Our biologists study soft-bodied mid-water animals that nets destroy, and our research ship has no vehicle that can film and collect them.
We need a tethered, unmanned, open-frame underwater vehicle that does both.

1. Volume and cost: two vehicles a year, at no more than €600,000 each with instruments and any tooling.
2. Environment: sea water to 3,000 m depth, from -2 °C, and a deck at up to 40 °C.
3. Stowage: 3.2 m long, 1.9 m wide and 1.9 m high at most, not counting the tether's end and any aerial.
4. Hoisting: at most 1,600 kg in air with full samples. Our crane can jerk it at 3 g. It must hang within 10° of level.
5. Tether: ours supplies 3,000 V three-phase, 18 kW, and single-mode fibres. Its end fitting has an eye 37.4 mm thick with a 36 mm bore. The tether must be free to lead off at 50° from upright in any direction.
6. Movement: 2 knots ahead, and sideways, up, down and turning on the spot.
7. Small animals: at least ten samples a dive, kept apart, each in 4 litres or more. Animals up to 65 mm across must never pass through a pump.
8. Large animals: at least three a dive, up to 150 mm across, each enclosed in 5 litres or more without suction.
9. Viewing: live video to 40° up and down and 50° to each side, with still pictures, sonar, height above the bottom and a view of the samples being taken.
10. Safety: it must float up by itself when the power fails.
11. Deck work: samples come off with their water, and the electronics can be reached with the vehicle otherwise whole.

## Design

**What 3,000 m and a 3 g crane ask**

Sea pressure is 1,025 × 9.81 × 3,000 = 30.2 MPa. Anything hollow must resist it, flood, or be filled with oil. The mass estimate is 1,165 kg, plus 89 kg of water in full samplers, so about 1,250 kg. A rough sum piece by piece comes 150 kg higher, so I size the structure for 1,400 kg at 3 g, which is 41 kN.

**A frame that hangs from between two floats**

The frame is welded 6061 tube, 60 mm across, in two tiers. Stainless tube of the same size weighs 6.0 kg/m in water against 1.4 kg/m, and every extra kilogram needs 1.8 litres of foam. Tube is sawn, coped and drilled, so the frame needs no dies. Holes, vented plugs or open ends let every tube flood.

The hoisting load enters through a closed box beam of two 12 mm plates across the top rails. These rails have 15 mm walls, and a 7.5 mm doubler under the beam. I estimate 75 MPa at their welds, where welded 6061 yields at about 110 MPa. A proof lift must confirm this.

Two crossed 30 mm pins, 90 mm apart, carry the tether. In double shear each sees 41,200 / (2 × 707) = 29 MPa. Bending governs: 20,600 × 22 / 2,651 = 171 MPa in the upper pin, where 316 yields at about 205 MPa. The tether can lean 55° to each side, 65° forward and 81° aft.

One large float would have to close round the lift beam, and could come off only with the tether disconnected. Two floats, each 820 × 1,200 × 455 mm, leave a gap for it. With trim slabs they hold 421 kg of syntactic foam at 0.48 g/cm³, or 878 litres, which lifts 878 × 1.025 - 421 = 479 kg. The foam is rated at 41 MPa. Its yellow ASA skins are thermoformed over plugs, since two sets a year can't pay for injection moulds. A flooded 5 mm gap round the foam takes up forming error and shrinkage in the cold.

**Seven straight thrusters**

The vehicle presents about 1.7 × 1.5 m to the water. With a drag coefficient of 1.2, 2 knots takes 0.5 × 1,025 × 1.2 × 2.55 × 1.03² = 1.66 kN. Four thrusters set at 45° would give both surge and sway with one motor fewer, but push only 4 × 550 × 0.71 = 1.56 kN ahead. I set four straight ahead for 2.2 kN, add two for heave and one for sway, and turn by opposing the surge pairs.

Each propeller takes about 8 N m at 1,800 rpm, or 1.5 kW. The motor is rated at 8 N m and 16 N m peak, so it has no continuous reserve; the propeller's torque must be measured, and its pitch cut if it takes more. A matched pair of 7203 bearings takes thrust both ways.

A dry motor's turning shaft seal would have to hold 302 bar, and a lip seal of this kind holds only a few bar. So the motors run in oil. A sprung piston behind a rolling diaphragm holds the oil 0.4 bar above the sea, which is all that the shaft seal must hold.

Housings, noses and tails are turned and anodised; on noses and tails, spigot and bearing seat are cut in one chucking. Shafts are 316. Ducts and propellers are sintered from PA12 powder; seven of each per vehicle don't justify a mould.

**Dry electronics in thick aluminium**

Two turned 6061 housings have a 260 mm outside diameter and a 200 mm bore. At their 202 mm seal seats the hoop stress is 2 × 30.2 × 130² / (130² - 101²) = 152 MPa. Titanium would be lighter, but one aluminium tube weighs 35 kg and displaces 33 kg of sea water, so it nearly carries itself. The cost aim settles it.

Drives sit to port, controls to starboard. Each shelf is fixed to its aft cap and draws out aft with thrusters and floats in place. Heat rails and putty lead the losses to the wall.

The tether feeds an oil-filled junction box, then a transformer and rectifier for 300 V. The loads take 7 × 5.9 + 2.5 + 2 + 2 + 3 = 51 A, or 15.3 kW.

**Small animals: the pump comes last**

A separate valve and hose for each sample would mean ten large driven valves. One drum with twelve jars, turned in 30° steps under a fixed suction head, needs none. The path from funnel to jar is 76 mm in bore. Water leaves each jar through a strainer and only then reaches the pump. A rubber flap shuts the inlet when the flow stops.

Jars are acrylic tube, 160 mm inside and 250 mm long: 5.0 litres. I estimate 17 N m to turn the full drum on deck; the hydraulic indexer gives 30 N m. Each jar stands over a hand knob with a sprung plunger. Unscrewed, the knob lowers the jar so that it slides out at the bow.

**Large animals: lids that slide, not flap**

A hinged flap over a 168 mm tube would push water, and the animal, ahead of it. Instead, two lids on one upright shaft swing sideways in their own planes. Opening by 67.5° moves their centres 2 × 170 × sin 33.75° = 188.9 mm, just past the 104 + 84 = 188 mm that clears the bore.

A 16 mm cylinder at 30 bar pulls with 450 N. At either end of travel its lever is about 37 mm, giving 17 N m. Hollow seals keep the need to an estimated 6 N m. Tubes, plates and lids are acrylic, turned or routed.

The four tubes stand in two pairs. With lids open the pairs span 1.69 m, and leave 330 mm between them for the camera's view.

**Camera head**

Bought oil-filled actuators pan 60° and tilt 45° each way from straight ahead. The 11.5 kg camera lies on the tilt axis. Even 50 mm out of balance it needs 5.6 N m, against 40 N m; panning about an upright axis needs less. Self-locking worms hold both. A fixed camera watches the working jar.

**Leads, assembly and service**

Moulded leads run along a tray, two risers and the rails, under ties. Those to the thrusters have too little slack to reach a propeller. Loops of hose follow the lid cylinders.

One side frame is welded up, then the cross beams, lift plates, other side and decks. Housings, deck units, carousel and thrusters follow, then camera head, funnel, lamps and samplers. The floats, the tether's end and the leads come last. The 140 kg transformer sits aft to balance the bow, and ten 6.7 kg lead plates trim the rest.

**Check against the brief**

The model that follows doesn't yet have the wider floats that point 10 may call for, the stronger lift pins of point 4 or springs of 316 wire, and these hold up its release.

1. Cost: not costed; prices for all parts and tooling must be added up against €600,000 before release. Aluminium housings, sawn tube, sintered propellers and formed skins serve it.
2. Depth and temperature: the housing tubes hold at 30.2 MPa, with 152 MPa where 6061-T6 yields at about 240 MPa. Their caps, the aft ones pierced for twelve sockets, are still to be calculated. A pressure test, a cold soak and a run in air at 40 °C must confirm the whole.
3. Stowage: met. 2.85 × 1.69 × 1.55 m, with a slack line above the floats reaching 1.7 m. Point 10 may add 0.275 m³ of foam; shared by two floats of 0.35 m² section, that makes them 0.4 m wider, or 1.6 m, still inside the 1.69 m.
4. Hoisting: mass met at 1,250 kg. On the heavier estimate, 1,400 kg, the foam that point 10 then adds brings it to as much as 1,532 kg, only 68 kg under the limit, so that case stays open until the vehicle is weighed. The rail welds would then see 75 × 1,532 / 1,400 = 82 MPa. The upper lift pin would see 171 × 1,532 / 1,400 = 187 MPa, only 9% under its yield, so both pins must change to stronger bar. Strength awaits the proof lift. It should hang 1° bow-down empty and 5.5° full; to be tested.
5. Tether: eye met, 37.4 mm in a 38 mm fork, its 36 mm bore bushed to the 30 mm pin. Fibres met, by a splice tray and a single-mode connector. Angle met, 55° at the tightest side. The lower pin lies 0.11 m below the floats' tops. On the front float, 0.5 m from the pins, the beacon's 0.6 m aerial would be in the way, as a tether at 50° passes only 0.5 / tan 50° - 0.11 = 0.31 m above the float there. So the beacon stands on a stern corner of the rear float, 0.93 m from the pins, where the tether passes 0.93 / tan 50° - 0.11 = 0.67 m above the float. Power met in steady running, 15.3 of 18 kW. If all drives peaked together, the loads would take 94 A, or 28 kW; the transformer gives 100 A for 10 s, but the ship's supply is only good for 18 kW. The vehicle computer therefore caps the seven drives at 45 A together. With 9.5 A for the other loads that makes 54.5 A, or 16.4 kW, and leaves 1.6 kW for losses. The thrusters pick up more slowly when all start at once; to be tested.
6. Movement: 2.2 kN against 1.66 kN at 2 knots, but that leaves out the tether's drag and the push that propellers lose under way. So 2 knots isn't shown until both are worked out; to be tested. Sideways, up, down and turning each have their thrusters, also to be tested.
7. Small animals: met. Twelve jars of 5.0 litres, 76 mm path, pump downstream.
8. Large animals: met. Four tubes of 6.0 litres, 168 mm bore. The funnel's mouth overhangs part of one, which leaves three with a free way in from above.
9. Viewing: angles met, 45° up and down and 60° to each side, with still camera, sonar, altimeter and a camera on the working jar. The canisters' mouths lie up to 64° down and 73° to the side of the video camera, so whether its lens takes them all in must be worked out before it is ordered, and tested.
10. Floating up: an estimated 8 kg to spare, a slim margin; on the heavier mass estimate the vehicle could be 150 - 8 = 142 kg too heavy, and sink, so the need is missed until the floats suit its weight. It must be weighed in water before the floats are made, and these widened to suit, by up to 150 / (1.025 - 0.48) = 275 litres or 132 kg of foam, to keep the 8 kg to spare; to be tested and trimmed in water.
11. Deck work: met for the jars, and for the electronics once their leads and earth wires are off. Met for the canisters, but only in pairs: two bolts and four self-sealing couplings free a pair with its water. To take an animal out on the spot, the upper keepers, a cap nut, a hand knob, its spring and the lid must come off.

Trade-offs that I accept: the heave jets strike their own saddles and plugs over about a fifth of their ring. A slack tether lets its end fitting lie on a float.
One fault I don't accept: the lid, jar and oil springs are 304 in sea water, so they will pit before the 316 parts. They must be redesigned in 316 spring wire.

design.py (build123d, millimetres) builds the pieces and their assembly, and ends with product, the parts list, where each made piece names the folder of its shop programs. Its other words: bodies: what moves as one, the first standing still; joins: how the copies of a body hold; joints: a tree, each at 0 in the pose drawn; stops: copies that meet at the end of a range; loops: pins that close a linkage; cables: drawn only; order: each copy with the way it comes from, and how far; show: about six seconds of the product at work; carries: the load of its use; yearly: how many are made in a year; spec: the ratings, loads, sizes and flows of such a product; drives: what moves each axis; balances: it walks, flies, swims or balances; tolerances: datums, sizes and fits that matter, by piece. Part 1 of 5:

FILE: design.py
"""Tethered deep-sea science ROV, 3,000 m.

Sizes are given with X forward, Y to port and Z up, from under the middle of the stern; the vehicle stands with its bow toward -y.
"""
from collections import defaultdict, namedtuple
from math import atan, atan2, ceil, cos, degrees, dist, pi, radians, sin, sqrt, tan

from build123d import *


FORE, AFT, PORT, STARBOARD, UP, DOWN = (1, 0, 0), (-1, 0, 0), (0, 1, 0), (0, -1, 0), (0, 0, 1), (0, 0, -1)
SIDES, HEADING = (-1, 1), -90
ON = (Align.CENTER, Align.CENTER, Align.MIN)
PITCH = {3: 0.5, 4: 0.7, 5: 0.8, 6: 1, 8: 1.25, 10: 1.5, 12: 1.75, 16: 2, 20: 2.5}
CLEAR = {3: 3.4, 4: 4.5, 5: 5.5, 6: 6.6, 8: 9, 10: 11, 16: 17.5}
Bore = namedtuple("Bore", "at along d depth tap tap_depth pitch sink", defaults=(0, 0, 0, 0))


def polar(r, angle, centre=(0, 0)):
    return centre[0] + r * cos(radians(angle)), centre[1] + r * sin(radians(angle))


def ring(pcd, count, start=0):
    return [polar(pcd / 2, start + k * 360 / count) for k in range(count)]


def corners(length, width):
    return [(a * length / 2, b * width / 2) for a in SIDES for b in SIDES]


def shifted(points, by):
    return [(x + by[0], y + by[1]) for x, y in points]


def tapped(at, along, size, depth, pitch=None):
    """A tapped hole, drilled three pitches past its thread."""
    pitch = pitch or PITCH[size]
    return Bore(at, along, round(size - pitch + 0.01, 1), depth + 3 * pitch, size, depth, pitch)


# ---- Frame
TUBE_D, TUBE_WALL = 60, 5
HEAVY_WALLS = {"Top rail": 15, "Bottom rail": 8, "Post": 8}  # hoisted full, 1,400 kg at 3 g, the welds see 75 of the 110 MPa at which they yield
HALF = 600
LOW, MID, TOP = 30, 530, 1000
POST_X, RAKE_X, RAKE_SLOPE = 890, 1580, 71
RAIL_START, RAIL_END = -32, 2385
DIAGONAL_SLOPE, SHOE_AT = -40, 310
LEG_SLOPE, LEG_LENGTH = 68, 950
SLEEVE_D, SLEEVE_BORE, SHOE_LENGTH, SHOE_BOLTS, COLLAR_LENGTH, COLLAR_X = 73, 61, 150, 120, 70, 2000
STAY_D, STAY_WALL, STAY_SLOPE = 20, 3, 82
FLOOD_D, FLOOD_FROM_END = 8, 110  # every tube floods and drains
KNEE = polar((MID - LOW) / sin(radians(RAKE_SLOPE)), RAKE_SLOPE, (RAKE_X, LOW))
SHOE = polar(SHOE_AT, DIAGONAL_SLOPE, KNEE)
BROW = polar((TOP - SHOE[1]) / sin(radians(LEG_SLOPE)), LEG_SLOPE, SHOE)
STAY_TOP = (COLLAR_X, TOP - SLEEVE_D / 2)
STAY_LENGTH = ((Vector(STAY_TOP) - Vector(KNEE)).dot(Vector(polar(1, DIAGONAL_SLOPE + 90))) - TUBE_D / 2) / sin(radians(STAY_SLOPE - DIAGONAL_SLOPE))
STAY_BEVELS = (STAY_SLOPE - 90, STAY_SLOPE - DIAGONAL_SLOPE - 90)
# A member of the side frame: where it starts, its slope and length, and the slope and diameter of what each end is coped to.
Member = namedtuple("Member", "start slope length first last")
MEMBERS = {
    "Top rail": Member((RAIL_START, TOP), 0, BROW[0] - RAIL_START, None, (LEG_SLOPE, TUBE_D)),
    "Post": Member((0, LOW), 90, TOP - LOW, (0, TUBE_D), (0, TUBE_D)),
    "Raked post": Member((RAKE_X, LOW), RAKE_SLOPE, (TOP - LOW) / sin(radians(RAKE_SLOPE)), (0, TUBE_D), (0, TUBE_D)),
    "Aft mid rail": Member((0, MID), 0, POST_X, (90, TUBE_D), (90, TUBE_D)),
    "Fore mid rail": Member((POST_X, MID), 0, KNEE[0] - POST_X, (90, TUBE_D), (RAKE_SLOPE, TUBE_D)),
    "Bow diagonal": Member(KNEE, DIAGONAL_SLOPE, (LOW - MID) / sin(radians(DIAGONAL_SLOPE)), (RAKE_SLOPE, TUBE_D), (0, TUBE_D)),
    "Light bar leg": Member(SHOE, LEG_SLOPE, LEG_LENGTH, (DIAGONAL_SLOPE, SLEEVE_D), None),
}
BEAM, BEAM_WALL, BEAM_R = 50, 4, 5  # square cross members
CRUSH_D, CRUSH_BORE, WELD_CHAMFER = {8: 18, 10: 22, 16: 32}, {8: 9, 10: 11, 16: 18}, 2  # sleeves where screws pass them, welded in and dressed flush
SURGE_X, HEAVE_BEAM_X, DECK_BEAM_X, SWAY_X = 200, 760, 1130, 1260
HOUSING_BEAMS, BOW_BEAMS = (1820, 2080), (1830, 2200)
DECK_T = 8
DECK_Z, UPPER_DECK_Z = LOW + BEAM / 2 + DECK_T, MID + BEAM / 2 + DECK_T
STERN_DECK, UPPER_DECK, BOW_DECK = (95, 775, 560), (185, HEAVE_BEAM_X + BEAM / 2, 190), (1095, 2290, 560)  # from, to, half width
# The leads cross the thrusters' bay on a tray, climb two risers, and run aft along the edges of the upper deck, all under ties
TRAY_FROM, TRAY_TO, TRAY_W, TRAY_H, TRAY_T, TRAY_TIES = UPPER_DECK[1], 1300, 100, 40, 4, range(860, 1300, 140)
RISER_D, RISER_Y, RISER_L, RISER_TIES = 16, 44, TOP - BEAM / 2 - UPPER_DECK_Z, (660, 770, 880)
DECK_TIES, BEAM_TIES, TIE_HOLE, TIE_W, TIE_T = (400, 530, 660), (70, 270, 470), 10, 4.8, 1.4
MOTOR_LEAD, LAMP_LEAD, CORE_LEAD = 11, 7, 16
# The lift beam is a closed box, and its toggle lets the termination follow the tether to every side
LIFT_X, LIFT_Z, LIFT_T, LIFT_GAP, LIFT_EDGE, LIFT_STRIP_T, LIFT_PIN_D = 1085, 1390, 12, 56, 50, 8, 30
# Under the lift beam a doubler shares each top rail's bending: slit to slide on, then drawn shut and welded along the slit and round both ends
DOUBLER_D, DOUBLER_FROM, DOUBLER_TO, DOUBLER_SLIT = 75, 935, 1365, 8
TOGGLE_L, TOGGLE_T, TOGGLE_BUSH_L, FORK_W, FORK_ROOT = 90, 55, 50, 38, 43
TERMINATION_H, EYE_BUSH_D, EYE_BUSH_L = 420, 36, 30
TETHER_LEAN, TETHER_SWING, TETHER_RESTS = 30, 55, (-81.5, 65.3)  # the tether holds the termination up; let go, it lies on a float

# ---- Floats
FLOAT_L, FLOAT_W, FLOAT_H, FLOAT_CORNER, FLOAT_EDGE, FLOAT_DRAFT = 820, 1200, 455, 130, 90, 3
# The skin lies on the foam's top, under the pads. All round it stands clear by more than forming (3) and cold (0.7) can take, and this gap floods
FLOAT_SKIN, SKIN_GAP, SKIN_HOLE = 4, 5, 26
FLOAT_XS, FLOAT_ROD_X, FLOAT_ROD_Y, FLOAT_ROD_L, FLOAT_HOLE = (480, 1540), 280, 350, 600, 20
WELL_D, WELL_EDGE, WELL_ROD_Y = 280, 20, 450  # the rear float is hollowed round each heave jet
FRONT_RODS = corners(2 * FLOAT_ROD_X, 2 * FLOAT_ROD_Y)
REAR_RODS = FRONT_RODS[:2] + [(FLOAT_ROD_X, s * WELL_ROD_Y) for s in SIDES]
SKIN_VENT_D, SKIN_VENT_ZS, SIDE_VENT_X, BOW_VENT_Y, CORNER_VENT_Z = 10, (362, 376, 390), 180, 350, 345
TOP_VENTS = [(0, s * 510) for s in SIDES]
PAD_D, PAD_T = 80, 20
TRIM_FOAM = (480, 1020, 110)  # under each float, between the beams
FLOAT_Z = TOP + BEAM / 2 + PAD_T
BEACON_AT, BEACON_LEAN, BEACON_L, BEACON_FOOT = (-210, -455), 24, 585, 6  # on a stern corner of the rear float, where a tether at 50 degrees passes over it
BEACON_SCREWS, INSERT_D, INSERT_L = [(-55, 0), (35, 0)], 20, 30

# ---- Light bar and lamps
BAR_D, BAR_WALL, BAR_FROM, BAR_TO, ELBOW_R = 70, 4.5, 775, 1175, 70  # measured along the leg
BAR_BOLTS = (850, 925)
BAR_TOP = polar(BAR_TO, LEG_SLOPE, SHOE)
LAMP_RAIL_T = 10
LAMP_RAIL_Z = BAR_TOP[1] - BAR_D / 2 - LAMP_RAIL_T
BAR_LAMPS, STROBES = [(10, -200), (10, 150)], [(-105, -430), (-105, 430)]
LAMP_DROP, LAMP_DIP = 50, 20
STIRRUP_T, STIRRUP_IN, STIRRUP_W, STIRRUP_H = 4, 100, 40, 75
ANGLE_X, ANGLE_L, ANGLE_Z, ANGLE_W, ANGLE_H, ANGLE_T = 1970, 400, 655, 120, 80, 8
ANGLE_HOLES, ARM_Y = (95, 170), 500
WING_X, WING_Y, WING_L, WING_W, WING_T = 2200, 430, 290, 270, 8
WING_LAMP, WING_SONAR, WING_CAMERA = (90, 70), (55, -65), (70, 50)

# ---- Thruster: Z runs from the propeller to the tail
SURGE_Y, HEAVE_Y, SWAY_Y = 420, 280, 410
MOTOR_D, MOTOR_L, NOSE_BORE, STATOR_D, TAIL_BORE = 102, 180, 92, 90, 88
SPIGOT_L, SPIGOT_PLAY, RADIAL_AT = 28, 0.06, 9
MOUTH_STEP, MOUTH_L, MOUTH_LEAD_IN = 0.8, 13.5, 3  # the bore is wider at the screw holes, so the O-rings pass them untouched
STATOR_Z, ROTOR_Z, STATOR_BORE, ROTOR_D = (36, 146), (46, 136), 54, 52.4
CORD, GROOVE_W, GROOVE_DEPTH = 3, 4, 2.4
NOSE_GROOVE, TAIL_GROOVE = 19, 157
NOSE_FACE, NOSE_END, NOSE_BOSS, BEARING_Z = -18, -38, 50, 4
BEARING_NIP, BEARING_NUT_H, BEARING_NUT_PITCH = 0.3, 5, 1  # retainer and KM3 nut clamp the matched pair to its ground-in preload
THRUST_BEARING, TAIL_BEARING, SHAFT_SEAL = (17, 40, 12), (15, 35, 11), (16, 30, 7)  # 7203, 6202, DIN 3760
TAIL_D, TAIL_END, OIL_ROOM_D, PORT_Z, PORT_FACE = 108, 236, 76, 200, 52
PISTON_D, PISTON_T, PISTON_Z, CAP_H, CAP_ROOM, VENT_D = 66, 12, 221, 40, 35, 12
OIL_SPRING_D, OIL_SPRING_WIRE, OIL_SPRING_FREE = 50, 3.5, 85  # 175 N keeps the oil 0.4 bar above the sea
OIL_SPRING_L, MOTOR_EARTH = TAIL_END + CAP_ROOM - PISTON_Z - PISTON_T, (0, 26)
DUCT_SCREWS, RETAINER_SCREWS, CAP_SCREWS = ring(74, 3, 30), ring(52, 3), ring(96, 4, 45)
RETAINER_T, CAP_FLANGE, DUCT_WEB, LIMITER_D = 3, 10, 10, 9
DUCT_D, DUCT_BORE, DUCT_Z = 280, 250, (-110, -30)
HUB_Z, DRIVE_PIN_Z, DRIVE_PIN, PROP_SEAT = (-89, -44), -52, (5, 40), 12
HUB_SLEEVE_D, HUB_FLANGE_D, HUB_FLANGE_T, HUB_WASHER = 18, 44, 3, (10.5, 30, 2.5)  # the nut, at 12 N m, clamps the sleeve; the hub only lies between flange and washer
CROSS_PIN, PIN_SLOT, BEARING_GRIP = 6, 6.5, 0.01  # spring pins ISO 8752; the bearing seats come out between k6 and m6
PROP_D, PROP_PITCH, BLADES = 246, 125, 3  # takes about 8 N m at 1,800 rpm and pushes about 550 N
BLADE_ROWS = [(14, 36, 15), (40, 46, 12), (70, 56, 8), (100, 56, 5), (126, 44, 3)]  # radius, chord, thickness
SADDLE_Z, SADDLE_REACH, SADDLE_T, SADDLE_W, SADDLE_EAR, SADDLE_BOLTS, FOOT_BOLTS, SADDLE_SPLIT = 90, 165, 40, 144, 26, 122, 24, 1
SADDLE_RING, SADDLE_STRUT, SADDLE_FOOT, HEAVE_REACH = 120, 24, 32, 130  # slim, since the saddles stand in the stream
HEAVE_X = HEAVE_BEAM_X + BEAM / 2 + HEAVE_REACH  # the jets pass between the heave beam and the lift beam
PLUG_L, PLUG_THREAD, MAIN_THREAD, PLUG_PITCH, PORT_THREAD, PORT_PITCH = 62, 16, 24, 1.5, 10, 1

# ---- Electronics housings: Z runs forward
HOUSING_X, HOUSING_Y, HOUSING_Z = 1535, 150, 660  # caps and shelves draw out aft, past the sway thruster and under the heave ducts
HOUSING_D, HOUSING_BORE, HOUSING_SEAT, HOUSING_L = 260, 200, 202, 600
LID_FLANGE, LID_SPIGOT, LID_GROOVES, LID_CORD, LID_GROOVE_W, LID_GROOVE_DEPTH = 30, 30, (7, 18), 4, 5.4, 3.2
LID_SCREWS, JACKING_HOLES, PENETRATORS = ring(234, 6), ring(234, 3, 30), ring(150, 12, 15)
MAIN_SOCKET, SIGNAL_SOCKETS = 7, {1: (2,), -1: (0, 3, 5, 6, 8, 9, 10, 11)}  # by side; the others carry 300 V
SHELF_T, SHELF_W, SHELF_L, SHELF_TAB, SHELF_SCREWS = 4, 190, 520, (80, 48), [(-24, 34), (24, 34)]
DRIVE_PLACES = [(110 + 70 * k, s * 52) for k in range(5) for s in SIDES]
MODULES = {"Motor drive": (56, 66, 30), "Main bus block": (56, 66, 40), "Bus block": (56, 66, 34), "DC converter": (90, 130, 40), "Vehicle computer": (90, 130, 45),
           "Fibre multiplexer": (56, 66, 38), "Gyro compass": (56, 66, 48), "Lamp relay": (56, 66, 26), "Camera head drive": (56, 66, 28), "Insulation monitor": (56, 66, 32)}
MODULE_SCREWS, END_MODULE, UNDER_MODULE = [(-18, 0), (18, 0)], (470, 0), (110, 0)
BOARD_L, BOARD_W, BOARD_T, BOARD_HOLES, STANDOFF_H = 170, 80, 1.6, corners(160, 70), 10
SHELF_BOARD, SHELF_NECK = (315, 0), 70
HEAT_RAIL_W, HEAT_RAIL_H, HEAT_RAIL_Y, HEAT_RAIL_SCREWS = 25, 20, 83, (145, 285, 490)  # 2.4 clear of the raw bore; through putty they lead up to 370 W to the wall
RING_D, RING_BORE, RING_T, RING_EDGE = HOUSING_BORE - 1, 140, 10, 1  # it carries the shelf's far end, and keeps the rails off the bore and its sealing seat
U_ROD, U_RISE, HANGER_W, HANGER_T, HANGER_BOLTS = 10, TOP + BEAM / 2 + 18 - HOUSING_Z, 200, 40, 120
U_SLEEVE, U_SLEEVE_RISE = 14, 40  # it spreads the strap's pull to about 5 MPa, and keeps the steel off the anodising
U_R = (HOUSING_D + U_SLEEVE) / 2
LINER_T, LINER_SQUEEZE, LINER_ARC = 10, 2, 78  # cold and depth take 1 mm of the squeeze, and the straps still pull 10 kN

# ---- Camera head and funnel
HEAD_X, HEAD_Y, TILT_Z, CAMERA_DIP = 2290, -60, 1100, 30
PAN_RANGE, TILT_RANGE = 60, 45
CAMERA_D, CAMERA_L, CAMERA_BANDS, BARREL_BANDS = 170, 340, (-60, 60), (-36, 28)
HEAD_SHELF_Z, HEAD_SHELF_T, CHEEK_Y, PAN_STOP_X = 890, 10, 65, -132
ROTATOR_D, ROTATOR_L, OUTPUT_D, OUTPUT_H = 90, 130, 54, 20
CASE_SCREWS, OUTPUT_SCREWS = ring(76, 4, 45), ring(38, 4, 45)
YOKE_T, YOKE_HALF, YOKE_W, CRADLE_T, CRADLE_HALF, CRADLE_W = 8, 150, 100, 6, 130, 80
YOKE_H = TILT_Z - HEAD_SHELF_Z - OUTPUT_H
SEAT_W, SEAT_T, SEAT_RISE, SEAT_SCREWS = 70, 30, 20, 48
CRADLE_DROP = CAMERA_D / 2 + SEAT_RISE + CRADLE_T
FUNNEL_X, FUNNEL_D, FUNNEL_H, FUNNEL_WALL, NECK_D, NECK_L, SUCTION_BORE = 2420, 315, 125, 4, 102, 60, 76
FUNNEL_ARM_T, FUNNEL_SEAT_X = 10, 2385
FUNNEL_Z = ANGLE_Z + ANGLE_T + FUNNEL_ARM_T + SEAT_RISE + NECK_D / 2

# ---- Suction carousel
CAROUSEL_X, DRUM_D, JARS, JAR_PCD, STATION = 1830, 880, 12, 690, 240
JAR_D, JAR_WALL, JAR_L, JAR_BASE_T = 170, 5, 250, 10
JAR_RIM_D, JAR_SEAT_D = 168, 162  # turned, as the cast tube strays by 1
# A jar slides in at the bow until it meets two pillars. The knob under it is screwed home on the drum plate, and its sprung plunger lifts the jar
# into its pocket and presses it on its gasket: 295 N on deck, and 265 N when cold and depth have made the jar 0.7 shorter.
JAR_LIFT, JAR_DIMPLE, GASKET_T, GASKET_SQUEEZE, GAUZE_T = 8, 2, 3, 0.4, 0.5
KNOB_D, KNOB_H, KNOB_THREAD, KNOB_PITCH, KNOB_STUD, KNOB_FLOOR, KNOB_FLUTES, FLUTE_D = 44, 25, 30, 1.5, 14.5, -19, ring(52, 6), 14
JAR_SPRING_D, JAR_SPRING_WIRE, JAR_SPRING_FREE, JAR_SPRING_L = 18, 3, 35, 28
PLUNGER_STEM, PLUNGER_TIP, PLUNGER_TRAVEL = 10, 12, 2.4
INDEXER_H, INDEXER_TOP, DRUM_T, PORT_DISC_T, JAR_POCKET, POCKET_LEAD_IN, COVER_T, HEAD_T = 80, 92, 8, 20, 7.5, 2.5, 15, 20
INLET_R, OUTLET_R, OUTLET_BORE = 383, 297, 50
# The cover stands clear of the disc. A sprung shoe in each of its two ports rides on the disc, and follows it 2 up or down.
COVER_GAP, PORT_SHOE_L, PORT_SHOE_WALL = 3, 12, 5
COVER_PORTS, WAVE_SPRING_L = {"Inlet": (INLET_R, SUCTION_BORE), "Outlet": (OUTLET_R, OUTLET_BORE)}, COVER_GAP + COVER_T - PORT_SHOE_L
DRUM_SCREWS, DRUM_PILLARS, COVER_POSTS = ring(90, 4, 45), ring(596, JARS, 180 / JARS) + ring(845, JARS, 180 / JARS), ring(950, 4, 45)
ROLLER_D, ROLLER_W, ROLLER_ANGLES, ROLLER_POST_R, ROLLER_POST, ROLLER_SCREWS = 50, 19.5, range(45, 360, 90), 225, (20, 50, 82), (-14, 14)
ROLLER_FEET = [polar(y, a + 90, polar(ROLLER_POST_R, a)) for a in ROLLER_ANGLES for y in ROLLER_SCREWS]
HEAD_R, HEAD_SCREWS = JAR_PCD / 2 + 2, shifted(corners(90, 112), (-12, 0))
PILLAR_L = JAR_LIFT + JAR_BASE_T + JAR_L + GASKET_T - GASKET_SQUEEZE - JAR_POCKET
COVER_POST_L = INDEXER_TOP + DRUM_T + PILLAR_L + PORT_DISC_T + COVER_GAP

# ---- Canister samplers, in pairs that are point-symmetric about their middle
PAIR_X, PAIR_Y, PAIR_BOLTS = 2575, 505, [(-100, 0), (100, 0)]
RACK_FROM, RACK_TO, RACK_BOLTS = 1860, 2705, (1890, 2250)
PLATE_T, CANISTER_D, CANISTER_END_D, CANISTER_WALL, CANISTER_L = 20, 180, 178, 6, 272
# The pair's bolts tighten on sleeves; the acrylic only feels the rubber washers under the clamp bar
PAIR_WASHER, CLAMP_BAR = (16, 44, 3), (250, 50, 8)
PAIR_SLEEVE = (10.5, 16, PLATE_T + PAIR_WASHER[2] - 0.5)
PLATE_OUTLINE = [(-85, -336), (120, -324), (205, -179)]
PIVOT, SWING_R, SHUT, SWING = (-60, -304), 170, 47, 67.5
OPENINGS = (SWING, 48, SWING, 0)
CANISTER = polar(SWING_R, SHUT, PIVOT)
KEEPER_ANGLES = (-65, 5, SHUT)  # the last stands across the lid from the shaft
KEEPERS = [polar(116, a, CANISTER) for a in KEEPER_ANGLES]
FLAP_D, FLAP_T, FLAP_GAP, FLAP_SLOT, SEAL_RING_D = 208, 25, 0.3, (56, PIN_SLOT, 11), 192
CAST_SHEET = {PLATE_T: 25, FLAP_T: 30}  # cast acrylic strays by a tenth, so plates and lids are faced on both sides from the next thicker sheet
SEAL_CORD, SEAL_WALL = 6, 0.8  # hollow, so both lids slide shut with about 6 of the cylinder's 17 N m
SHAFT_D, SHAFT_Z, KNOB_Z, HAND_NUT_H = 16, (-63, 362), 332, 20
SHAFT_CAP_D, SHAFT_CAP_L, SHAFT_CAP_END = 26, 30, 4
CRANK_R, CRANK_LEAD, CRANK_Z, CRANK_T = 45, 100, 192, 14
ANCHOR, ANCHOR_D, EYE_D, EYE_T = (-98, -89), 14, 10, 12
RAM_Z = CRANK_Z + CRANK_T + 0.5 + EYE_T / 2
RAM_IN, RAM_OUT = (dist(ANCHOR, polar(CRANK_R, SHUT + CRANK_LEAD + a, PIVOT)) for a in (0, SWING))
RAM_PORTS, ROD_L = (35, 130), 110
PIN_RISE = FLAP_GAP + FLAP_T - FLAP_SLOT[2] + CROSS_PIN / 2
FLAP_PINS = (-PIN_RISE, CANISTER_L + 2 * FLAP_GAP + CROSS_PIN / 2)  # each lid lies on its pin: the top one lifts off, and its pin then carries the shaft
SPRING_Z = CANISTER_L + FLAP_GAP + FLAP_T + 3
SPRING_D, SPRING_WIRE, SPRING_FREE = 24, 2.5, 42
WEB_Y, WEB_W, WEB_T = -195, 116, 10

# ---- Valve pack (Z points out of its window) and coupling panel
VALVE_X, VALVE_BACK = 1320, -440
BOX_L, BOX_W, BOX_H, BOX_WALL, BOX_FLOOR, WINDOW_T = 320, 260, 105, 24, 25, 15
WINDOW_SCREWS = [(x, s * 120) for x in (-140, -47, 47, 140) for s in SIDES] + corners(300, 84)
WINDOW_HOLE = 7.5  # wide, so that the acrylic can shrink with cold and depth without bearing on its screws
STACK_AT, STACK_SCREWS, VALVE_BOARD = (0, -42), corners(236, 80), (-20, 62)
VALVE_PORTS = [(-100 + 40 * k, y) for k in range(6) for y in (-62, -22)]
BOX_PLUG, BOX_OIL, BOX_FEET = (105, 75), (105, 35), (-110, 110)
PANEL_X, PANEL_Y, PANEL_T, PANEL_W, PANEL_H, PANEL_FOOT = 1650, -512, 4, 92, 300, 70
PANEL_SCREWS = [(-45, -25), (-45, 25)]
COUPLINGS = [(s * 22, 75 + 40 * k) for k in range(6) for s in SIDES]

# ---- Units on the decks: places, and M8 feet. They drop over studs that are locked in the deck, and take their nuts from above
EARTH_STUD = (690, -145)  # the deck is left bare here and under the anodes
PUMP_AT = (1250, polar(OUTLET_R, STATION)[1])
JAR_CAMERA_AT = (1550, -445)  # it looks at the working jar between two pillars
TRANSFORMER_X, JUNCTION_X, TRIM_X = 270, 440, 200  # they bring the centre of mass under the centre of buoyancy
TRIM_SIZE, TRIM_PLATES, SPARE_TRIM = (200, 150, 20), 5, (1265, -10)  # plates move to the spare studs as the payload gets lighter
COMP_X, COMP_Y = 650, 400
COMPENSATORS = {"Tank compensator": (230, 380), "Compensator": (160, 310)}  # diameter and height; the tanks' 61 l of oil need 4.1 l, the valve box 0.3 l
FOOT_T, FOOT_TAP, ANODE_T, IN_LINE = 16, 14, 30, [(-50, 0), (50, 0)]
STERN_UNITS = {"Transformer": ([(TRANSFORMER_X, 0)], corners(300, 440)),
               **{name: ([(COMP_X, s * COMP_Y)], ring(d + 30, 2, 90)) for s, (name, (d, _)) in zip(SIDES, COMPENSATORS.items())},
               "Trim weight": ([(TRIM_X, -440), (TRIM_X, 440)], IN_LINE), "Anode": ([(300, -270), (300, 270), (500, -270), (500, 270)], IN_LINE)}
UPPER_UNITS = {"Junction box": ([(JUNCTION_X, 0)], corners(300, 240))}
BOW_UNITS = {"Hydraulic pack": ([(1265, 390)], corners(160, 300)), "Suction pump": ([PUMP_AT], corners(124, 124)),
             "Indexer": ([(CAROUSEL_X, 0)], ring(150, 4, 45)), "Anode": ([(1480, 510), (1640, 510)], IN_LINE),
             "Altimeter": ([(1250, 130)], IN_LINE), "Jar camera": ([JAR_CAMERA_AT], IN_LINE), "Trim weight": ([SPARE_TRIM], IN_LINE)}
FEET = {name: pattern for name, (_, pattern) in {**STERN_UNITS, **UPPER_UNITS, **BOW_UNITS}.items()}
TAPPED_UNITS = ("Junction box", "Indexer")  # these are screwed on from below


# ======== Features that many pieces share
def section(points):
    """The half section (radius, z) of a round piece."""
    with BuildSketch(Plane.XZ) as half:
        Polygon(*points, align=None)
    return half.sketch


def outline(points, radius=0, plane=Plane.XY):
    with BuildSketch(plane) as shape:
        with BuildLine():
            Polyline(*points, close=True)
        make_face()
        if radius:
            fillet(shape.vertices(), radius)
    return shape.sketch


def teardrop(near, far, apart):
    """Two circles of these radii, at the origin and along X, joined by their tangents."""
    touch = 90 + degrees(atan2(far - near, sqrt(apart ** 2 - (far - near) ** 2)))
    with BuildSketch() as shape:
        with BuildLine():
            ThreePointArc(polar(near, touch), (-near, 0), polar(near, -touch))
            ThreePointArc(polar(far, -touch, (apart, 0)), (apart + far, 0), polar(far, touch, (apart, 0)))
            for s in SIDES:
                Line(polar(near, s * touch), polar(far, s * touch, (apart, 0)))
        make_face()
    return shape.sketch


def turn(outside, inside=None):
    """Revolves the outside and the inside profile, both given with z rising."""
    inside = inside or [(0, outside[0][1]), (0, outside[-1][1])]
    revolve(section([*outside, *inside[::-1]]), Axis.Z)


def groove(root_d, z, width):
    revolve(section([(root_d / 2, z), (root_d, z), (root_d, z + width), (root_d / 2, z + width)]), Axis.Z, mode=Mode.SUBTRACT)


def boss(at, along, d, length, mode=Mode.ADD):
    with Locations(Plane(at, z_dir=along)):
        Cylinder(d / 2, length, align=ON, mode=mode)


def block(at, length, width, height, radius=0, mode=Mode.ADD):
    x, y = length / 2, width / 2
    extrude(outline([(-x, -y), (x, -y), (x, y), (-x, y)], radius, Plane(at)), height, dir=UP, mode=mode)


def pierce(points, d, depth, z=0):
    with Locations(*[(x, y, z) for x, y in points]):
        Cylinder(d / 2, depth, align=ON, mode=Mode.SUBTRACT)


def drill(holes):
    for h in holes:
        r = h.d / 2
        mouth = [(h.sink / 2, 0), (r, h.sink / 2 - r)] if h.sink else [(h.tap / 2, 0), (h.tap / 2, h.tap_depth), (r, h.tap_depth)] if h.tap else [(r, 0)]
        half = section([(0, 0), *mouth, (r, h.depth), (0, h.depth + 0.3 * h.d)])
        revolve(Plane(h.at, z_dir=h.along).location * half, Axis(h.at, h.along), mode=Mode.SUBTRACT)


def pipe(d, wall, start, end):
    boss((start, 0, 0), FORE, d, end - start)
    boss((start, 0, 0), FORE, d - 2 * wall, end - start, Mode.SUBTRACT)


def square_tube(plane, length):
    with BuildSketch(plane) as box:
        RectangleRounded(BEAM, BEAM, BEAM_R)
        RectangleRounded(BEAM - 2 * BEAM_WALL, BEAM - 2 * BEAM_WALL, BEAM_R - BEAM_WALL, mode=Mode.SUBTRACT)
    extrude(box.sketch, length / 2, both=True)


def bend_radius(t):
    return 1.5 * t


def channel(half, height, t):
    """The section of a sheet that is bent up at y = -half and y = half."""
    with BuildSketch(Plane.YZ) as shape:
        with Locations((0, height)):
            RectangleRounded(2 * half, 2 * height, bend_radius(t) + t)
            RectangleRounded(2 * (half - t), 2 * (height - t), bend_radius(t), mode=Mode.SUBTRACT)
            Rectangle(3 * half, 2 * height, align=(Align.CENTER, Align.MIN), mode=Mode.SUBTRACT)
    return shape.sketch


def flange(foot, height, t, way):
    """The section of a sheet that stands up at x = 0, with its foot toward way."""
    with BuildSketch(Plane.XZ) as shape:
        with BuildLine():
            Polyline((0, 0), (way * foot, 0), (way * foot, t), (way * t, t), (way * t, height), (0, height), close=True)
        make_face()
        fillet(shape.vertices().sort_by_distance((way * t, t, 0))[0], bend_radius(t))
        fillet(shape.vertices().sort_by_distance((0, 0, 0))[0], bend_radius(t) + t)
    return shape.sketch


def bar(d, length, edge=0.5, z=0):
    """The profile of a plain diameter with both edges broken; a negative edge gives a bore."""
    return [(d / 2 - edge, z), (d / 2, z + abs(edge)), (d / 2, z + length - abs(edge)), (d / 2 - edge, z + length)]


# ======== Frame
def copes(name):
    """Each coped end of a member: its place, the way into the tube, the mating tube's lean and radius, and the saw cut's distance from it."""
    m = MEMBERS[name]
    return [(x, way, (m.slope - mate[0]) % 180 - 90, mate[1] / 2, int(sqrt((mate[1] / 2) ** 2 - (TUBE_D / 2 - TUBE_WALL) ** 2)) + 2)
            for x, way, mate in ((0, 1, m.first), (m.length, -1, m.last)) if mate]


def cross_holes(places, d, along=PORT):
    return [Bore((x, -along[1] * d / 2, -along[2] * d / 2), along, CLEAR[10], d + 2) for x in places]


def member_holes(name):
    if name == "Light bar leg":
        return [Bore((FLOOD_FROM_END, 0, TUBE_D / 2), DOWN, FLOOD_D, 12), *cross_holes(BAR_BOLTS, TUBE_D)]
    if name == "Top rail":
        return cross_holes([COLLAR_X - RAIL_START], TUBE_D)
    side = 1 if MEMBERS[name].slope > 0 else -1
    floods = [Bore((x, 0, side * TUBE_D / 2), (0, 0, -side), FLOOD_D, 12) for x in (FLOOD_FROM_END, MEMBERS[name].length - FLOOD_FROM_END)]
    return floods + (cross_holes([SHOE_AT + s * SHOE_BOLTS / 2 for s in SIDES], TUBE_D, DOWN) if name == "Bow diagonal" else [])


def member(name):
    m = MEMBERS[name]
    with BuildPart() as tube:
        pipe(TUBE_D, HEAVY_WALLS.get(name, TUBE_WALL), -TUBE_D if m.first else 0, m.length + (TUBE_D if m.last else 0))
        for x, way, lean, radius, cut in copes(name):
            inward = Vector(cos(radians(lean)), 0, -sin(radians(lean))) * way
            split(bisect_by=Plane(Vector(x, 0, 0) + inward * cut, z_dir=inward))
            with Locations(Location((x, 0, 0), (0, lean, 90))):
                Cylinder(radius, 5 * TUBE_D, mode=Mode.SUBTRACT)
        drill(member_holes(name))
    return tube.part


def make_top_rail():
    return member("Top rail")


def make_post():
    return member("Post")


def make_raked_post():
    return member("Raked post")


def make_aft_mid_rail():
    return member("Aft mid rail")


def make_fore_mid_rail():
    return member("Fore mid rail")


def make_bow_diagonal():
    return member("Bow diagonal")


def make_light_bar_leg():
    return member("Light bar leg")


def make_bottom_rail():
    with BuildPart() as rail:
        pipe(TUBE_D, HEAVY_WALLS["Bottom rail"], RAIL_START, RAIL_END)
    return rail.part


SHOE_HOLES, COLLAR_HOLES = cross_holes([s * SHOE_BOLTS / 2 for s in SIDES], SLEEVE_D, DOWN), cross_holes([0], SLEEVE_D)


def make_leg_shoe():
    with BuildPart() as shoe:
        pipe(SLEEVE_D, (SLEEVE_D - SLEEVE_BORE) / 2, -SHOE_LENGTH / 2, SHOE_LENGTH / 2)
        drill(SHOE_HOLES)
    return shoe.part


def make_rail_collar():
    with BuildPart() as collar:
        pipe(SLEEVE_D, (SLEEVE_D - SLEEVE_BORE) / 2, -COLLAR_LENGTH / 2, COLLAR_LENGTH / 2)
        drill(COLLAR_HOLES)
    return collar.part


def make_rail_doubler():
    with BuildPart() as doubler:
        pipe(DOUBLER_D, (DOUBLER_D - TUBE_D) / 2, DOUBLER_FROM, DOUBLER_TO)
        block(((DOUBLER_FROM + DOUBLER_TO) / 2, 0, 0), DOUBLER_TO - DOUBLER_FROM, DOUBLER_SLIT, DOUBLER_D, mode=Mode.SUBTRACT)
    return doubler.part


STAY_FLOODS = [Bore((x, 0, STAY_D / 2), DOWN, 4, 6) for x in (50, STAY_LENGTH - 50)]


def make_bow_stay():
    with BuildPart() as stay:
        pipe(STAY_D, STAY_WALL, -STAY_D, STAY_LENGTH + STAY_D)
        for x, way, lean in zip((0, STAY_LENGTH), (1, -1), STAY_BEVELS):
            split(bisect_by=Plane((x, 0, 0), z_dir=(way * cos(radians(lean)), 0, -way * sin(radians(lean)))))
        drill(STAY_FLOODS)
    return stay.part


def down_through(points, d):
    return [Bore((x, y, BEAM / 2), DOWN, d, BEAM + 2) for x, y in points]


def in_pairs(y, apart):
    return [(0, s * y + k * apart / 2) for s in SIDES for k in SIDES]


ROD_HOLES, WELL_ROD_HOLES = (down_through([(0, s * y) for s in SIDES], CRUSH_D[16]) for y in (FLOAT_ROD_Y, WELL_ROD_Y))
END_FLOODS, MIDDLE_FLOOD = down_through([(0, s * (HALF - 60)) for s in SIDES], FLOOD_D), down_through([(0, 0)], FLOOD_D)
BEAM_LENGTHS = {TUBE_D: 2 * HALF - 46, DOUBLER_D: 2 * HALF - 64}  # by the diameter that the ends are coped to
BEAM_HOLES = {
    "Cross beam": END_FLOODS,
    "Surge beam": END_FLOODS + ROD_HOLES + down_through(in_pairs(SURGE_Y, FOOT_BOLTS), CRUSH_D[8]),
    "Heave beam": MIDDLE_FLOOD + WELL_ROD_HOLES + [Bore((-BEAM / 2, y, 0), FORE, CRUSH_D[8], BEAM + 2) for _, y in in_pairs(HEAVE_Y, FOOT_BOLTS)],
    "Sway beam": MIDDLE_FLOOD + ROD_HOLES + down_through([(k * FOOT_BOLTS / 2, SWAY_Y) for k in SIDES], CRUSH_D[8]),
    "Housing beam": END_FLOODS + ROD_HOLES + down_through(in_pairs(HOUSING_Y, 2 * U_R), CRUSH_D[10]) + down_through(in_pairs(HOUSING_Y, HANGER_BOLTS), CRUSH_D[8]),
}


def crush_sleeve(size):
    with BuildPart() as sleeve:
        turn(bar(CRUSH_D[size], BEAM, WELD_CHAMFER))
        pierce([(0, 0)], CRUSH_BORE[size], BEAM)
    return sleeve.part


def make_crush_sleeve_m8():
    return crush_sleeve(8)


def make_crush_sleeve_m10():
    return crush_sleeve(10)


def make_crush_sleeve_m16():
    return crush_sleeve(16)


def beam(name, cope=TUBE_D):
    with BuildPart() as tube:
        square_tube(Plane.XZ, BEAM_LENGTHS[cope])
        for s in SIDES:
            boss((-BEAM, s * HALF, 0), FORE, cope, 2 * BEAM, Mode.SUBTRACT)
        drill(BEAM_HOLES[name])
    return tube.part


def make_cross_beam():
    return beam("Cross beam")


def make_surge_beam():
    return beam("Surge beam")


def make_heave_beam():
    return beam("Heave beam")


def make_sway_beam():
    return beam("Sway beam", DOUBLER_D)


def make_housing_beam():
    return beam("Housing beam")


RACK_MIDDLE = (RACK_FROM + RACK_TO) / 2
RACK_HOLES = down_through([(x - RACK_MIDDLE, 0) for x in (*RACK_BOLTS, *(PAIR_X + x for x, _ in PAIR_BOLTS))], CRUSH_D[10])


def make_rack_arm():
    with BuildPart() as arm:
        square_tube(Plane.YZ, RACK_TO - RACK_FROM)
        drill(RACK_HOLES)
    return arm.part


def stud_holes(units):
    return [tapped((*p, DECK_T), DOWN, 8, DECK_T + 3) for name, (places, pattern) in units.items() if name not in TAPPED_UNITS for at in places for p in shifted(pattern, at)]


def deck(size, units, windows):
    """A deck plate with the holes for its units, and windows (x, y, length, width) that let the water through."""
    start, end, half = size
    block(((start + end) / 2, 0, 0), end - start, 2 * half, DECK_T, 20)
    for name in TAPPED_UNITS:
        if name in units:
            pierce(shifted(FEET[name], units[name][0][0]), CLEAR[8], DECK_T)
    drill(stud_holes(units))
    for x, y, length, width in windows:
        block((x, y, 0), length, width, DECK_T, 25, Mode.SUBTRACT)


def make_stern_deck():
    with BuildPart() as plate:
        deck(STERN_DECK, STERN_UNITS, [(480, 0, 440, 220), (425, -430, 200, 180), (425, 430, 200, 180)])
    return plate.part


def make_upper_deck():
    with BuildPart() as plate:
        deck(UPPER_DECK, UPPER_UNITS, [(JUNCTION_X, 0, 230, 170), (685, 0, 80, 260)])
        pierce([EARTH_STUD], CLEAR[8], DECK_T)
        pierce([(x, s * (UPPER_DECK[2] - 2 * MOTOR_LEAD - 3)) for x in DECK_TIES for s in SIDES], TIE_HOLE, DECK_T)
    return plate.part


def make_cable_tray():
    with BuildPart() as tray:
        block(((TRAY_FROM + TRAY_TO) / 2, 0, 0), TRAY_TO - TRAY_FROM, TRAY_W, TRAY_H)
        block(((TRAY_FROM + TRAY_TO) / 2, 0, TRAY_T), TRAY_TO - TRAY_FROM, TRAY_W - 2 * TRAY_T, TRAY_H, mode=Mode.SUBTRACT)
    return tray.part


def make_cable_riser():
    with BuildPart() as riser:
        Cylinder(RISER_D / 2, RISER_L, align=ON)
    return riser.part


BOX_FOOT_Z = BOX_H / 2


def make_bow_deck():
    with BuildPart() as plate:
        deck(BOW_DECK, BOW_UNITS, [(1500, 30, 220, 500), (2110, 0, 110, 500), (*BOW_UNITS["Altimeter"][0][0], 60, 60),
                                   *[(x, s * 330, 200, 200) for x in (1680, 1980) for s in SIDES]])
        pierce(shifted(COVER_POSTS + ROLLER_FEET, (CAROUSEL_X, 0)) + shifted(PANEL_SCREWS, (PANEL_X, PANEL_Y))
               + [(VALVE_X + x, VALVE_BACK - BOX_FOOT_Z) for x in BOX_FEET], CLEAR[8], DECK_T)
        pierce([(x, s * PAIR_Y) for x in RACK_BOLTS for s in SIDES], CLEAR[10], DECK_T)
    return plate.part


LIFT_RISE, LIFT_HOLE = LIFT_Z - TOP, LIFT_PIN_D + 0.5
LIFT_SLOPE, TOP_STRIP_L, STRIP_LAP = degrees(atan2(LIFT_RISE, HALF)), 656, 5
LIFT_WINDOW, LIFT_WEB, LIFT_WINDOW_Z = 210, 50, 130


def make_lift_plate():
    with BuildPart() as plate:
        with BuildSketch():
            Polygon((-HALF, 0), (HALF, 0), (0, LIFT_RISE), align=None)
            offset(amount=LIFT_EDGE)
            Rectangle(2 * (HALF - 6), 4 * LIFT_RISE, mode=Mode.INTERSECT)
        extrude(amount=LIFT_T)
        pierce([(s * HALF, 0) for s in SIDES], DOUBLER_D, LIFT_T)
        pierce([(0, LIFT_RISE)], LIFT_HOLE, LIFT_T)
        pierce([(s * (LIFT_WINDOW + LIFT_WEB) / 2, LIFT_WINDOW_Z) for s in SIDES], LIFT_WINDOW, LIFT_T)
        pierce([(s * 345, 70) for s in SIDES], 120, LIFT_T)
    return plate.part


def make_lift_bottom_strip():
    with BuildPart() as strip:
        block((0, 0, 0), LIFT_GAP, 2 * (HALF + STRIP_LAP), LIFT_STRIP_T)
        pierce([(0, s * 200) for s in SIDES], FLOOD_D, LIFT_STRIP_T)
    return strip.part


def make_lift_top_strip():
    with BuildPart() as strip:
        block((0, TOP_STRIP_L / 2 - STRIP_LAP, 0), LIFT_GAP, TOP_STRIP_L, LIFT_STRIP_T)
    return strip.part


LIFT_GRIP, TOGGLE_CORNER = LIFT_GAP + 2 * LIFT_T, 22
TOGGLE_HOLES = [Bore((0, -LIFT_GRIP / 2, TOGGLE_L), PORT, d, LIFT_GRIP + 2) for d in (14, LIFT_HOLE)]


def toggle_outline():
    with BuildSketch(Plane.YZ) as shape:
        Circle(LIFT_GRIP / 2)
        Rectangle(LIFT_GRIP, TOGGLE_L + 30, align=(Align.CENTER, Align.MIN))
        with Locations((0, FORK_ROOT + TOGGLE_L)):
            RectangleRounded(FORK_W, 2 * TOGGLE_L, 11, mode=Mode.SUBTRACT)
        Circle(EYE_BUSH_D / 2, mode=Mode.SUBTRACT)
    return shape.sketch


def make_lift_toggle():
    shape = toggle_outline()
    with BuildPart() as toggle:
        extrude(shape, TOGGLE_T / 2, both=True)
        fillet(toggle.edges().filter_by(Axis.Y).group_by(Axis.Z)[-1], TOGGLE_CORNER)
        drill(TOGGLE_HOLES)
    return toggle.part


LIFT_SHOULDER, LIFT_PITCH = -LIFT_GRIP - 1, 1.5  # the nut seats here, and doesn't draw the plates together
LIFT_PIN = [(8.5, LIFT_SHOULDER - 22), (10, LIFT_SHOULDER - 20.5), (10, LIFT_SHOULDER), (LIFT_PIN_D / 2 - 0.5, LIFT_SHOULDER), (LIFT_PIN_D / 2, -LIFT_GRIP), (LIFT_PIN_D / 2, 0),
            (22.5, 0), (22.5, 9), (21.5, 10)]
LIFT_PIN_RELIEF, LIFT_PIN_FLATS, LIFT_PIN_HOLES = (17.7, LIFT_SHOULDER - 2.4, 2.4), 36, [Bore((10, 0, LIFT_SHOULDER - 15.5), AFT, 4, 23)]


def make_lift_pin():
    with BuildPart() as pin:
        turn(LIFT_PIN)
        groove(*LIFT_PIN_RELIEF)
        for s in SIDES:
            block((0, s * (LIFT_PIN_FLATS / 2 + 5), 2), 40, 10, 10, mode=Mode.SUBTRACT)
        drill(LIFT_PIN_HOLES)
    return pin.part


# ======== Floats
WELLS = [(HEAVE_X - FLOAT_XS[0], s * HEAVE_Y) for s in SIDES]


def float_body(wells, inset=0, below=0, gap=0):
    """The float's shape, inset from its skin and carried on below its rim; gap draws its sides in further."""
    slope = tan(radians(FLOAT_DRAFT))
    grow, height = below * slope - inset - gap, FLOAT_H - inset + below
    with BuildPart() as body:
        with BuildSketch(Plane.XY.offset(-below)):
            RectangleRounded(FLOAT_L + 2 * grow, FLOAT_W + 2 * grow, FLOAT_CORNER + grow)
        extrude(amount=height, taper=FLOAT_DRAFT)
        fillet(body.edges().group_by(Axis.Z)[-1], FLOAT_EDGE - inset)
        for at in wells:
            with Locations((*at, -below)):
                Cone(WELL_D / 2 - grow, WELL_D / 2 - grow + 2 * height * slope, 2 * height, align=ON, mode=Mode.SUBTRACT)
            wall = body.faces().sort_by_distance((*at, height / 2))[0]
            fillet(wall.edges().filter_by_position(Axis.Z, 1, FLOAT_H + 1), WELL_EDGE - inset)
    return body.part


def vents(at, heading, heights=SKIN_VENT_ZS):
    """Level holes through the skin from this place on its port side, and the same to starboard."""
    return [Bore((at[0], s * at[1], z), (*polar(1, s * heading), 0), SKIN_VENT_D, 40) for s in SIDES for z in heights]


def top_holes(points, d):
    return [Bore((*p, FLOAT_H), DOWN, d, 15) for p in points]


BOW_CORNER = polar(FLOAT_CORNER, 45, (FLOAT_L / 2 - FLOAT_CORNER, FLOAT_W / 2 - FLOAT_CORNER))
REAR_SKIN_HOLES = (top_holes(REAR_RODS, SKIN_HOLE) + top_holes(TOP_VENTS, SKIN_VENT_D) + top_holes(shifted(BEACON_SCREWS, BEACON_AT), 14)
                   + vents((SIDE_VENT_X, FLOAT_W / 2), -90))
FRONT_SKIN_HOLES = (top_holes(FRONT_RODS, SKIN_HOLE) + top_holes(TOP_VENTS, SKIN_VENT_D)
                    + vents((FLOAT_L / 2, BOW_VENT_Y), 180) + vents(BOW_CORNER, -135, [CORNER_VENT_Z]))


def float_skin(wells, holes):
    outside, room = float_body(wells), float_body(wells, FLOAT_SKIN, 1)
    with BuildPart() as skin:
        add(outside)
        add(room, mode=Mode.SUBTRACT)
        drill(holes)
    return skin.part


def make_float_skin():
    return float_skin([], FRONT_SKIN_HOLES)


def make_rear_float_skin():
    return float_skin(WELLS, REAR_SKIN_HOLES)


def make_float_foam():
    filling = float_body([], FLOAT_SKIN, gap=SKIN_GAP)
    with BuildPart() as foam:
        add(filling)
        pierce(FRONT_RODS, FLOAT_HOLE, FLOAT_H)
    return foam.part


def make_rear_float_foam():
    filling = float_body(WELLS, FLOAT_SKIN, gap=SKIN_GAP)
    with BuildPart() as foam:
        add(filling)
        pierce(REAR_RODS, FLOAT_HOLE, FLOAT_H)
        pierce(shifted(BEACON_SCREWS, BEACON_AT), INSERT_D + 0.2, INSERT_L, FLOAT_H - FLOAT_SKIN - INSERT_L)
    return foam.part


def make_float_pad():
    with BuildPart() as pad:
        Cylinder(PAD_D / 2, PAD_T, align=ON)
        pierce([(0, 0)], CLEAR[16], PAD_T)
    return pad.part


# ======== Light bar
BAR_SIDE_HOLES = cross_holes(BAR_BOLTS, BAR_D)


def make_light_bar_side():
    with BuildPart() as side:
        pipe(BAR_D, BAR_WALL, BAR_FROM, BAR_TO - ELBOW_R)
        drill(BAR_SIDE_HOLES)
    return side.part


BAR_VENTS = [Bore((0, 0, BAR_D / 2), DOWN, FLOOD_D, 12)]


def make_light_bar_top():
    with BuildPart() as top:
        pipe(BAR_D, BAR_WALL, ELBOW_R - HALF, HALF - ELBOW_R)
        drill(BAR_VENTS)
    return top.part


def make_lamp_rail():
    (tab_x, tab_y), edge = STROBES[1], 32
    with BuildPart() as rail:
        half = [(edge, tab_y + 45), (tab_x - 25, tab_y + 45), (tab_x - 25, tab_y - 35), (-edge, tab_y - 90)]
        extrude(outline(half + [(x, -y) for x, y in half[::-1]], 15), LAMP_RAIL_T, dir=UP)
        pierce(STROBES, CLEAR[8], LAMP_RAIL_T)
    return rail.part


LAMP_POST, LAMP_POST_HOLES = bar(30, LAMP_DROP), [tapped((0, 0, 0), UP, 8, 20)]


def make_lamp_post():
    with BuildPart() as post:
        turn(LAMP_POST)
        drill(LAMP_POST_HOLES)
    return post.part

def make_lamp_stirrup():
    half = STIRRUP_IN / 2 + STIRRUP_T
    with BuildPart() as stirrup:
        extrude(channel(half, STIRRUP_H, STIRRUP_T), STIRRUP_W / 2, both=True)
        for s in SIDES:
            boss((0, s * half, STIRRUP_H), (0, -s, 0), STIRRUP_W, STIRRUP_T)
        boss((0, -half, STIRRUP_H), PORT, CLEAR[6], 2 * half, Mode.SUBTRACT)
        pierce([(0, 0)], CLEAR[8], STIRRUP_T)
    return stirrup.part


ANGLE_IN = HALF - TUBE_D / 2 - ARM_Y
SIDE_ANGLE_HOLES = [Bore((s * x, ANGLE_IN, 0), UP, CLEAR[8], ANGLE_T + 2) for x in ANGLE_HOLES for s in SIDES]


def make_side_angle():
    with BuildPart() as angle:
        extrude(outline([(0, 0), (ANGLE_W, 0), (ANGLE_W, ANGLE_T), (ANGLE_T, ANGLE_T), (ANGLE_T, ANGLE_H), (0, ANGLE_H)], plane=Plane.YZ), ANGLE_L / 2, both=True)
        drill(SIDE_ANGLE_HOLES)
    return angle.part


SONAR_D, SONAR_SCREWS, STILL_FEET = 100, [(-66, 0), (66, 0)], [(-40, 0), (40, 0)]


def make_wing_shelf():
    with BuildPart() as shelf:
        block((0, 0, 0), WING_L, WING_W, WING_T, 20)
        pierce([WING_SONAR], SONAR_D + 2, WING_T)
        pierce([WING_LAMP, *shifted(STILL_FEET, WING_CAMERA), *shifted(SONAR_SCREWS, WING_SONAR)], CLEAR[8], WING_T)
    return shelf.part


# ======== Thruster
def radial(z, r):
    return [((*polar(r, a), z), (*polar(-1, a), 0)) for a in range(45, 360, 90)]


def bore_mouth(bore):
    """The way into a sealing bore, as radius and depth."""
    wide = bore / 2 + MOUTH_STEP
    return [(wide + 0.5, 0), (wide, 1), (wide, MOUTH_L), (bore / 2, MOUTH_L + MOUTH_LEAD_IN)]


def spigot_step(r):
    return [(r + MOUTH_STEP - 0.02, 0), (r + MOUTH_STEP - 0.02, MOUTH_L - 1), (r, MOUTH_L)]


MOTOR_OUT = bar(MOTOR_D, MOTOR_L)
MOTOR_IN = [*bore_mouth(NOSE_BORE), (NOSE_BORE / 2, 30), (STATOR_D / 2, 32), (STATOR_D / 2, STATOR_Z[1]), (TAIL_BORE / 2, STATOR_Z[1]),
            *[(r, MOTOR_L - z) for r, z in bore_mouth(TAIL_BORE)[::-1]]]
MOTOR_HOLES = [Bore(at, way, CLEAR[5], 10, sink=12) for z in (RADIAL_AT, MOTOR_L - RADIAL_AT) for at, way in radial(z, MOTOR_D / 2)]


def make_motor_housing():
    with BuildPart() as housing:
        turn(MOTOR_OUT, MOTOR_IN)
        drill(MOTOR_HOLES)
    return housing.part


NOSE_R, NOSE_TOP = (NOSE_BORE - SPIGOT_PLAY) / 2, SPIGOT_L - BEARING_NIP
NOSE_OUT = [(NOSE_BOSS / 2 - 1, NOSE_END), (NOSE_BOSS / 2, NOSE_END + 1), (NOSE_BOSS / 2, NOSE_FACE), (MOTOR_D / 2 - 0.5, NOSE_FACE), (MOTOR_D / 2, NOSE_FACE + 0.5),
            (MOTOR_D / 2, 0), *spigot_step(NOSE_R), (NOSE_R, NOSE_TOP - 1), (NOSE_R - 1, NOSE_TOP)]
NOSE_IN = [(SHAFT_SEAL[1] / 2 + 0.5, NOSE_END), (SHAFT_SEAL[1] / 2, NOSE_END + 1), (SHAFT_SEAL[1] / 2, NOSE_END + 8), (12, NOSE_END + 8), (12, -3), (17, -3), (17, BEARING_Z),
           (THRUST_BEARING[1] / 2, BEARING_Z), (THRUST_BEARING[1] / 2, NOSE_TOP - 0.5), (THRUST_BEARING[1] / 2 + 0.5, NOSE_TOP)]
NOSE_SEAL = (NOSE_BORE - 2 * GROOVE_DEPTH, NOSE_GROOVE, GROOVE_W)
NOSE_HOLES = ([tapped((*p, NOSE_FACE), UP, 6, 12) for p in DUCT_SCREWS] + [tapped((*p, NOSE_TOP), DOWN, 4, 9) for p in RETAINER_SCREWS]
              + [tapped(at, way, 5, 14) for at, way in radial(RADIAL_AT, NOSE_BORE / 2 + MOUTH_STEP)])


def make_motor_nose():
    with BuildPart() as nose:
        turn(NOSE_OUT, NOSE_IN)
        groove(*NOSE_SEAL)
        drill(NOSE_HOLES)
    return nose.part


TAIL_R, TAIL_START, DIAPHRAGM_D, DIAPHRAGM_SEAT = (TAIL_BORE - SPIGOT_PLAY) / 2, MOTOR_L - SPIGOT_L, 85, 1.6
TAIL_OUT = [(TAIL_R - 1, TAIL_START), (TAIL_R, TAIL_START + 1), *[(r, MOTOR_L - z) for r, z in spigot_step(TAIL_R)[::-1]], (MOTOR_D / 2, MOTOR_L),
            (TAIL_D / 2, MOTOR_L + 3), (TAIL_D / 2, TAIL_END - 0.5), (TAIL_D / 2 - 0.5, TAIL_END)]
TAIL_IN = [(TAIL_BEARING[1] / 2 + 0.5, TAIL_START), (TAIL_BEARING[1] / 2, TAIL_START + 0.5), (TAIL_BEARING[1] / 2, TAIL_START + 13), (14, TAIL_START + 13), (14, MOTOR_L),
           (OIL_ROOM_D / 2, MOTOR_L), (OIL_ROOM_D / 2, TAIL_END - DIAPHRAGM_SEAT), (DIAPHRAGM_D / 2, TAIL_END - DIAPHRAGM_SEAT), (DIAPHRAGM_D / 2, TAIL_END)]
TAIL_SEAL, WIRE_WAY, SPOT_D = (TAIL_BORE - 2 * GROOVE_DEPTH, TAIL_GROOVE, GROOVE_W), 30, 30
TAIL_HOLES = ([tapped((*p, TAIL_END), DOWN, 5, 12) for p in CAP_SCREWS] + [tapped(at, way, 5, 12) for at, way in radial(MOTOR_L - RADIAL_AT, TAIL_BORE / 2 + MOUTH_STEP)]
              + [Bore((WIRE_WAY, 0, TAIL_START), UP, 12, SPIGOT_L + 2), tapped((PORT_FACE, 0, PORT_Z), AFT, PLUG_THREAD, 19, PLUG_PITCH),
                 tapped((-PORT_FACE, 0, PORT_Z), FORE, PORT_THREAD, 18, PORT_PITCH), tapped((*MOTOR_EARTH, MOTOR_L), DOWN, 4, 11)])


def make_motor_tail():
    with BuildPart() as tail:
        turn(TAIL_OUT, TAIL_IN)
        groove(*TAIL_SEAL)
        for s in SIDES:
            block((s * (PORT_FACE + 5), 0, PORT_Z - SPOT_D / 2), 10, 60, SPOT_D, mode=Mode.SUBTRACT)
        drill(TAIL_HOLES)
    return tail.part


TAIL_CAP_OUT = [(TAIL_D / 2, 0), (TAIL_D / 2, CAP_FLANGE - 1), (TAIL_D / 2 - 1, CAP_FLANGE), (42, CAP_FLANGE), (42, 22), (36, 34), (22, CAP_H)]
TAIL_CAP_IN = [(OIL_ROOM_D / 2, 0), (OIL_ROOM_D / 2, 18), (OIL_SPRING_D / 2 + 1, CAP_ROOM - 5), (OIL_SPRING_D / 2 + 1, CAP_ROOM), (VENT_D / 2, CAP_ROOM), (VENT_D / 2, CAP_H)]
TAIL_CAP_HOLES = [Bore((*p, 0), UP, CLEAR[5], CAP_FLANGE + 1) for p in CAP_SCREWS]


def make_tail_cap():
    with BuildPart() as cap:
        turn(TAIL_CAP_OUT, TAIL_CAP_IN)
        drill(TAIL_CAP_HOLES)
    return cap.part


STEM_R, STEM_TOP, SPRING_PILOT = VENT_D / 2 - 1, TAIL_END + CAP_H + 6 - PISTON_Z, OIL_SPRING_D / 2 - OIL_SPRING_WIRE - 0.5
OIL_PISTON = [(PISTON_D / 2 - 2, 0), (PISTON_D / 2, 2), (PISTON_D / 2, PISTON_T), (SPRING_PILOT, PISTON_T), (SPRING_PILOT, PISTON_T + 4), (SPRING_PILOT - 1, PISTON_T + 5),
              (STEM_R + 3, PISTON_T + 5), (STEM_R, PISTON_T + 20), (STEM_R, STEM_TOP - 1.5), (STEM_R - 1.5, STEM_TOP)]


def make_oil_piston():
    """Its stem stands out of the cap's vent while there is oil enough."""
    with BuildPart() as piston:
        turn(OIL_PISTON)
    return piston.part


def make_oil_spring():
    return make_ring(OIL_SPRING_D - 2 * OIL_SPRING_WIRE, OIL_SPRING_D, OIL_SPRING_L)


def make_bearing_retainer():
    with BuildPart() as retainer:
        Cylinder(33, RETAINER_T, align=ON)
        pierce([(0, 0)], 34, RETAINER_T)
        pierce(RETAINER_SCREWS, CLEAR[4], RETAINER_T)
    return retainer.part


THRUST_SEAT, TAIL_SEAT = ((bore + BEARING_GRIP) / 2 for bore, _, _ in (THRUST_BEARING, TAIL_BEARING))
NUT_THREAD, NUT_START, SLEEVE_SEAT = THRUST_BEARING[0], BEARING_Z - BEARING_NUT_H - 2, PROP_SEAT / 2 - 0.02
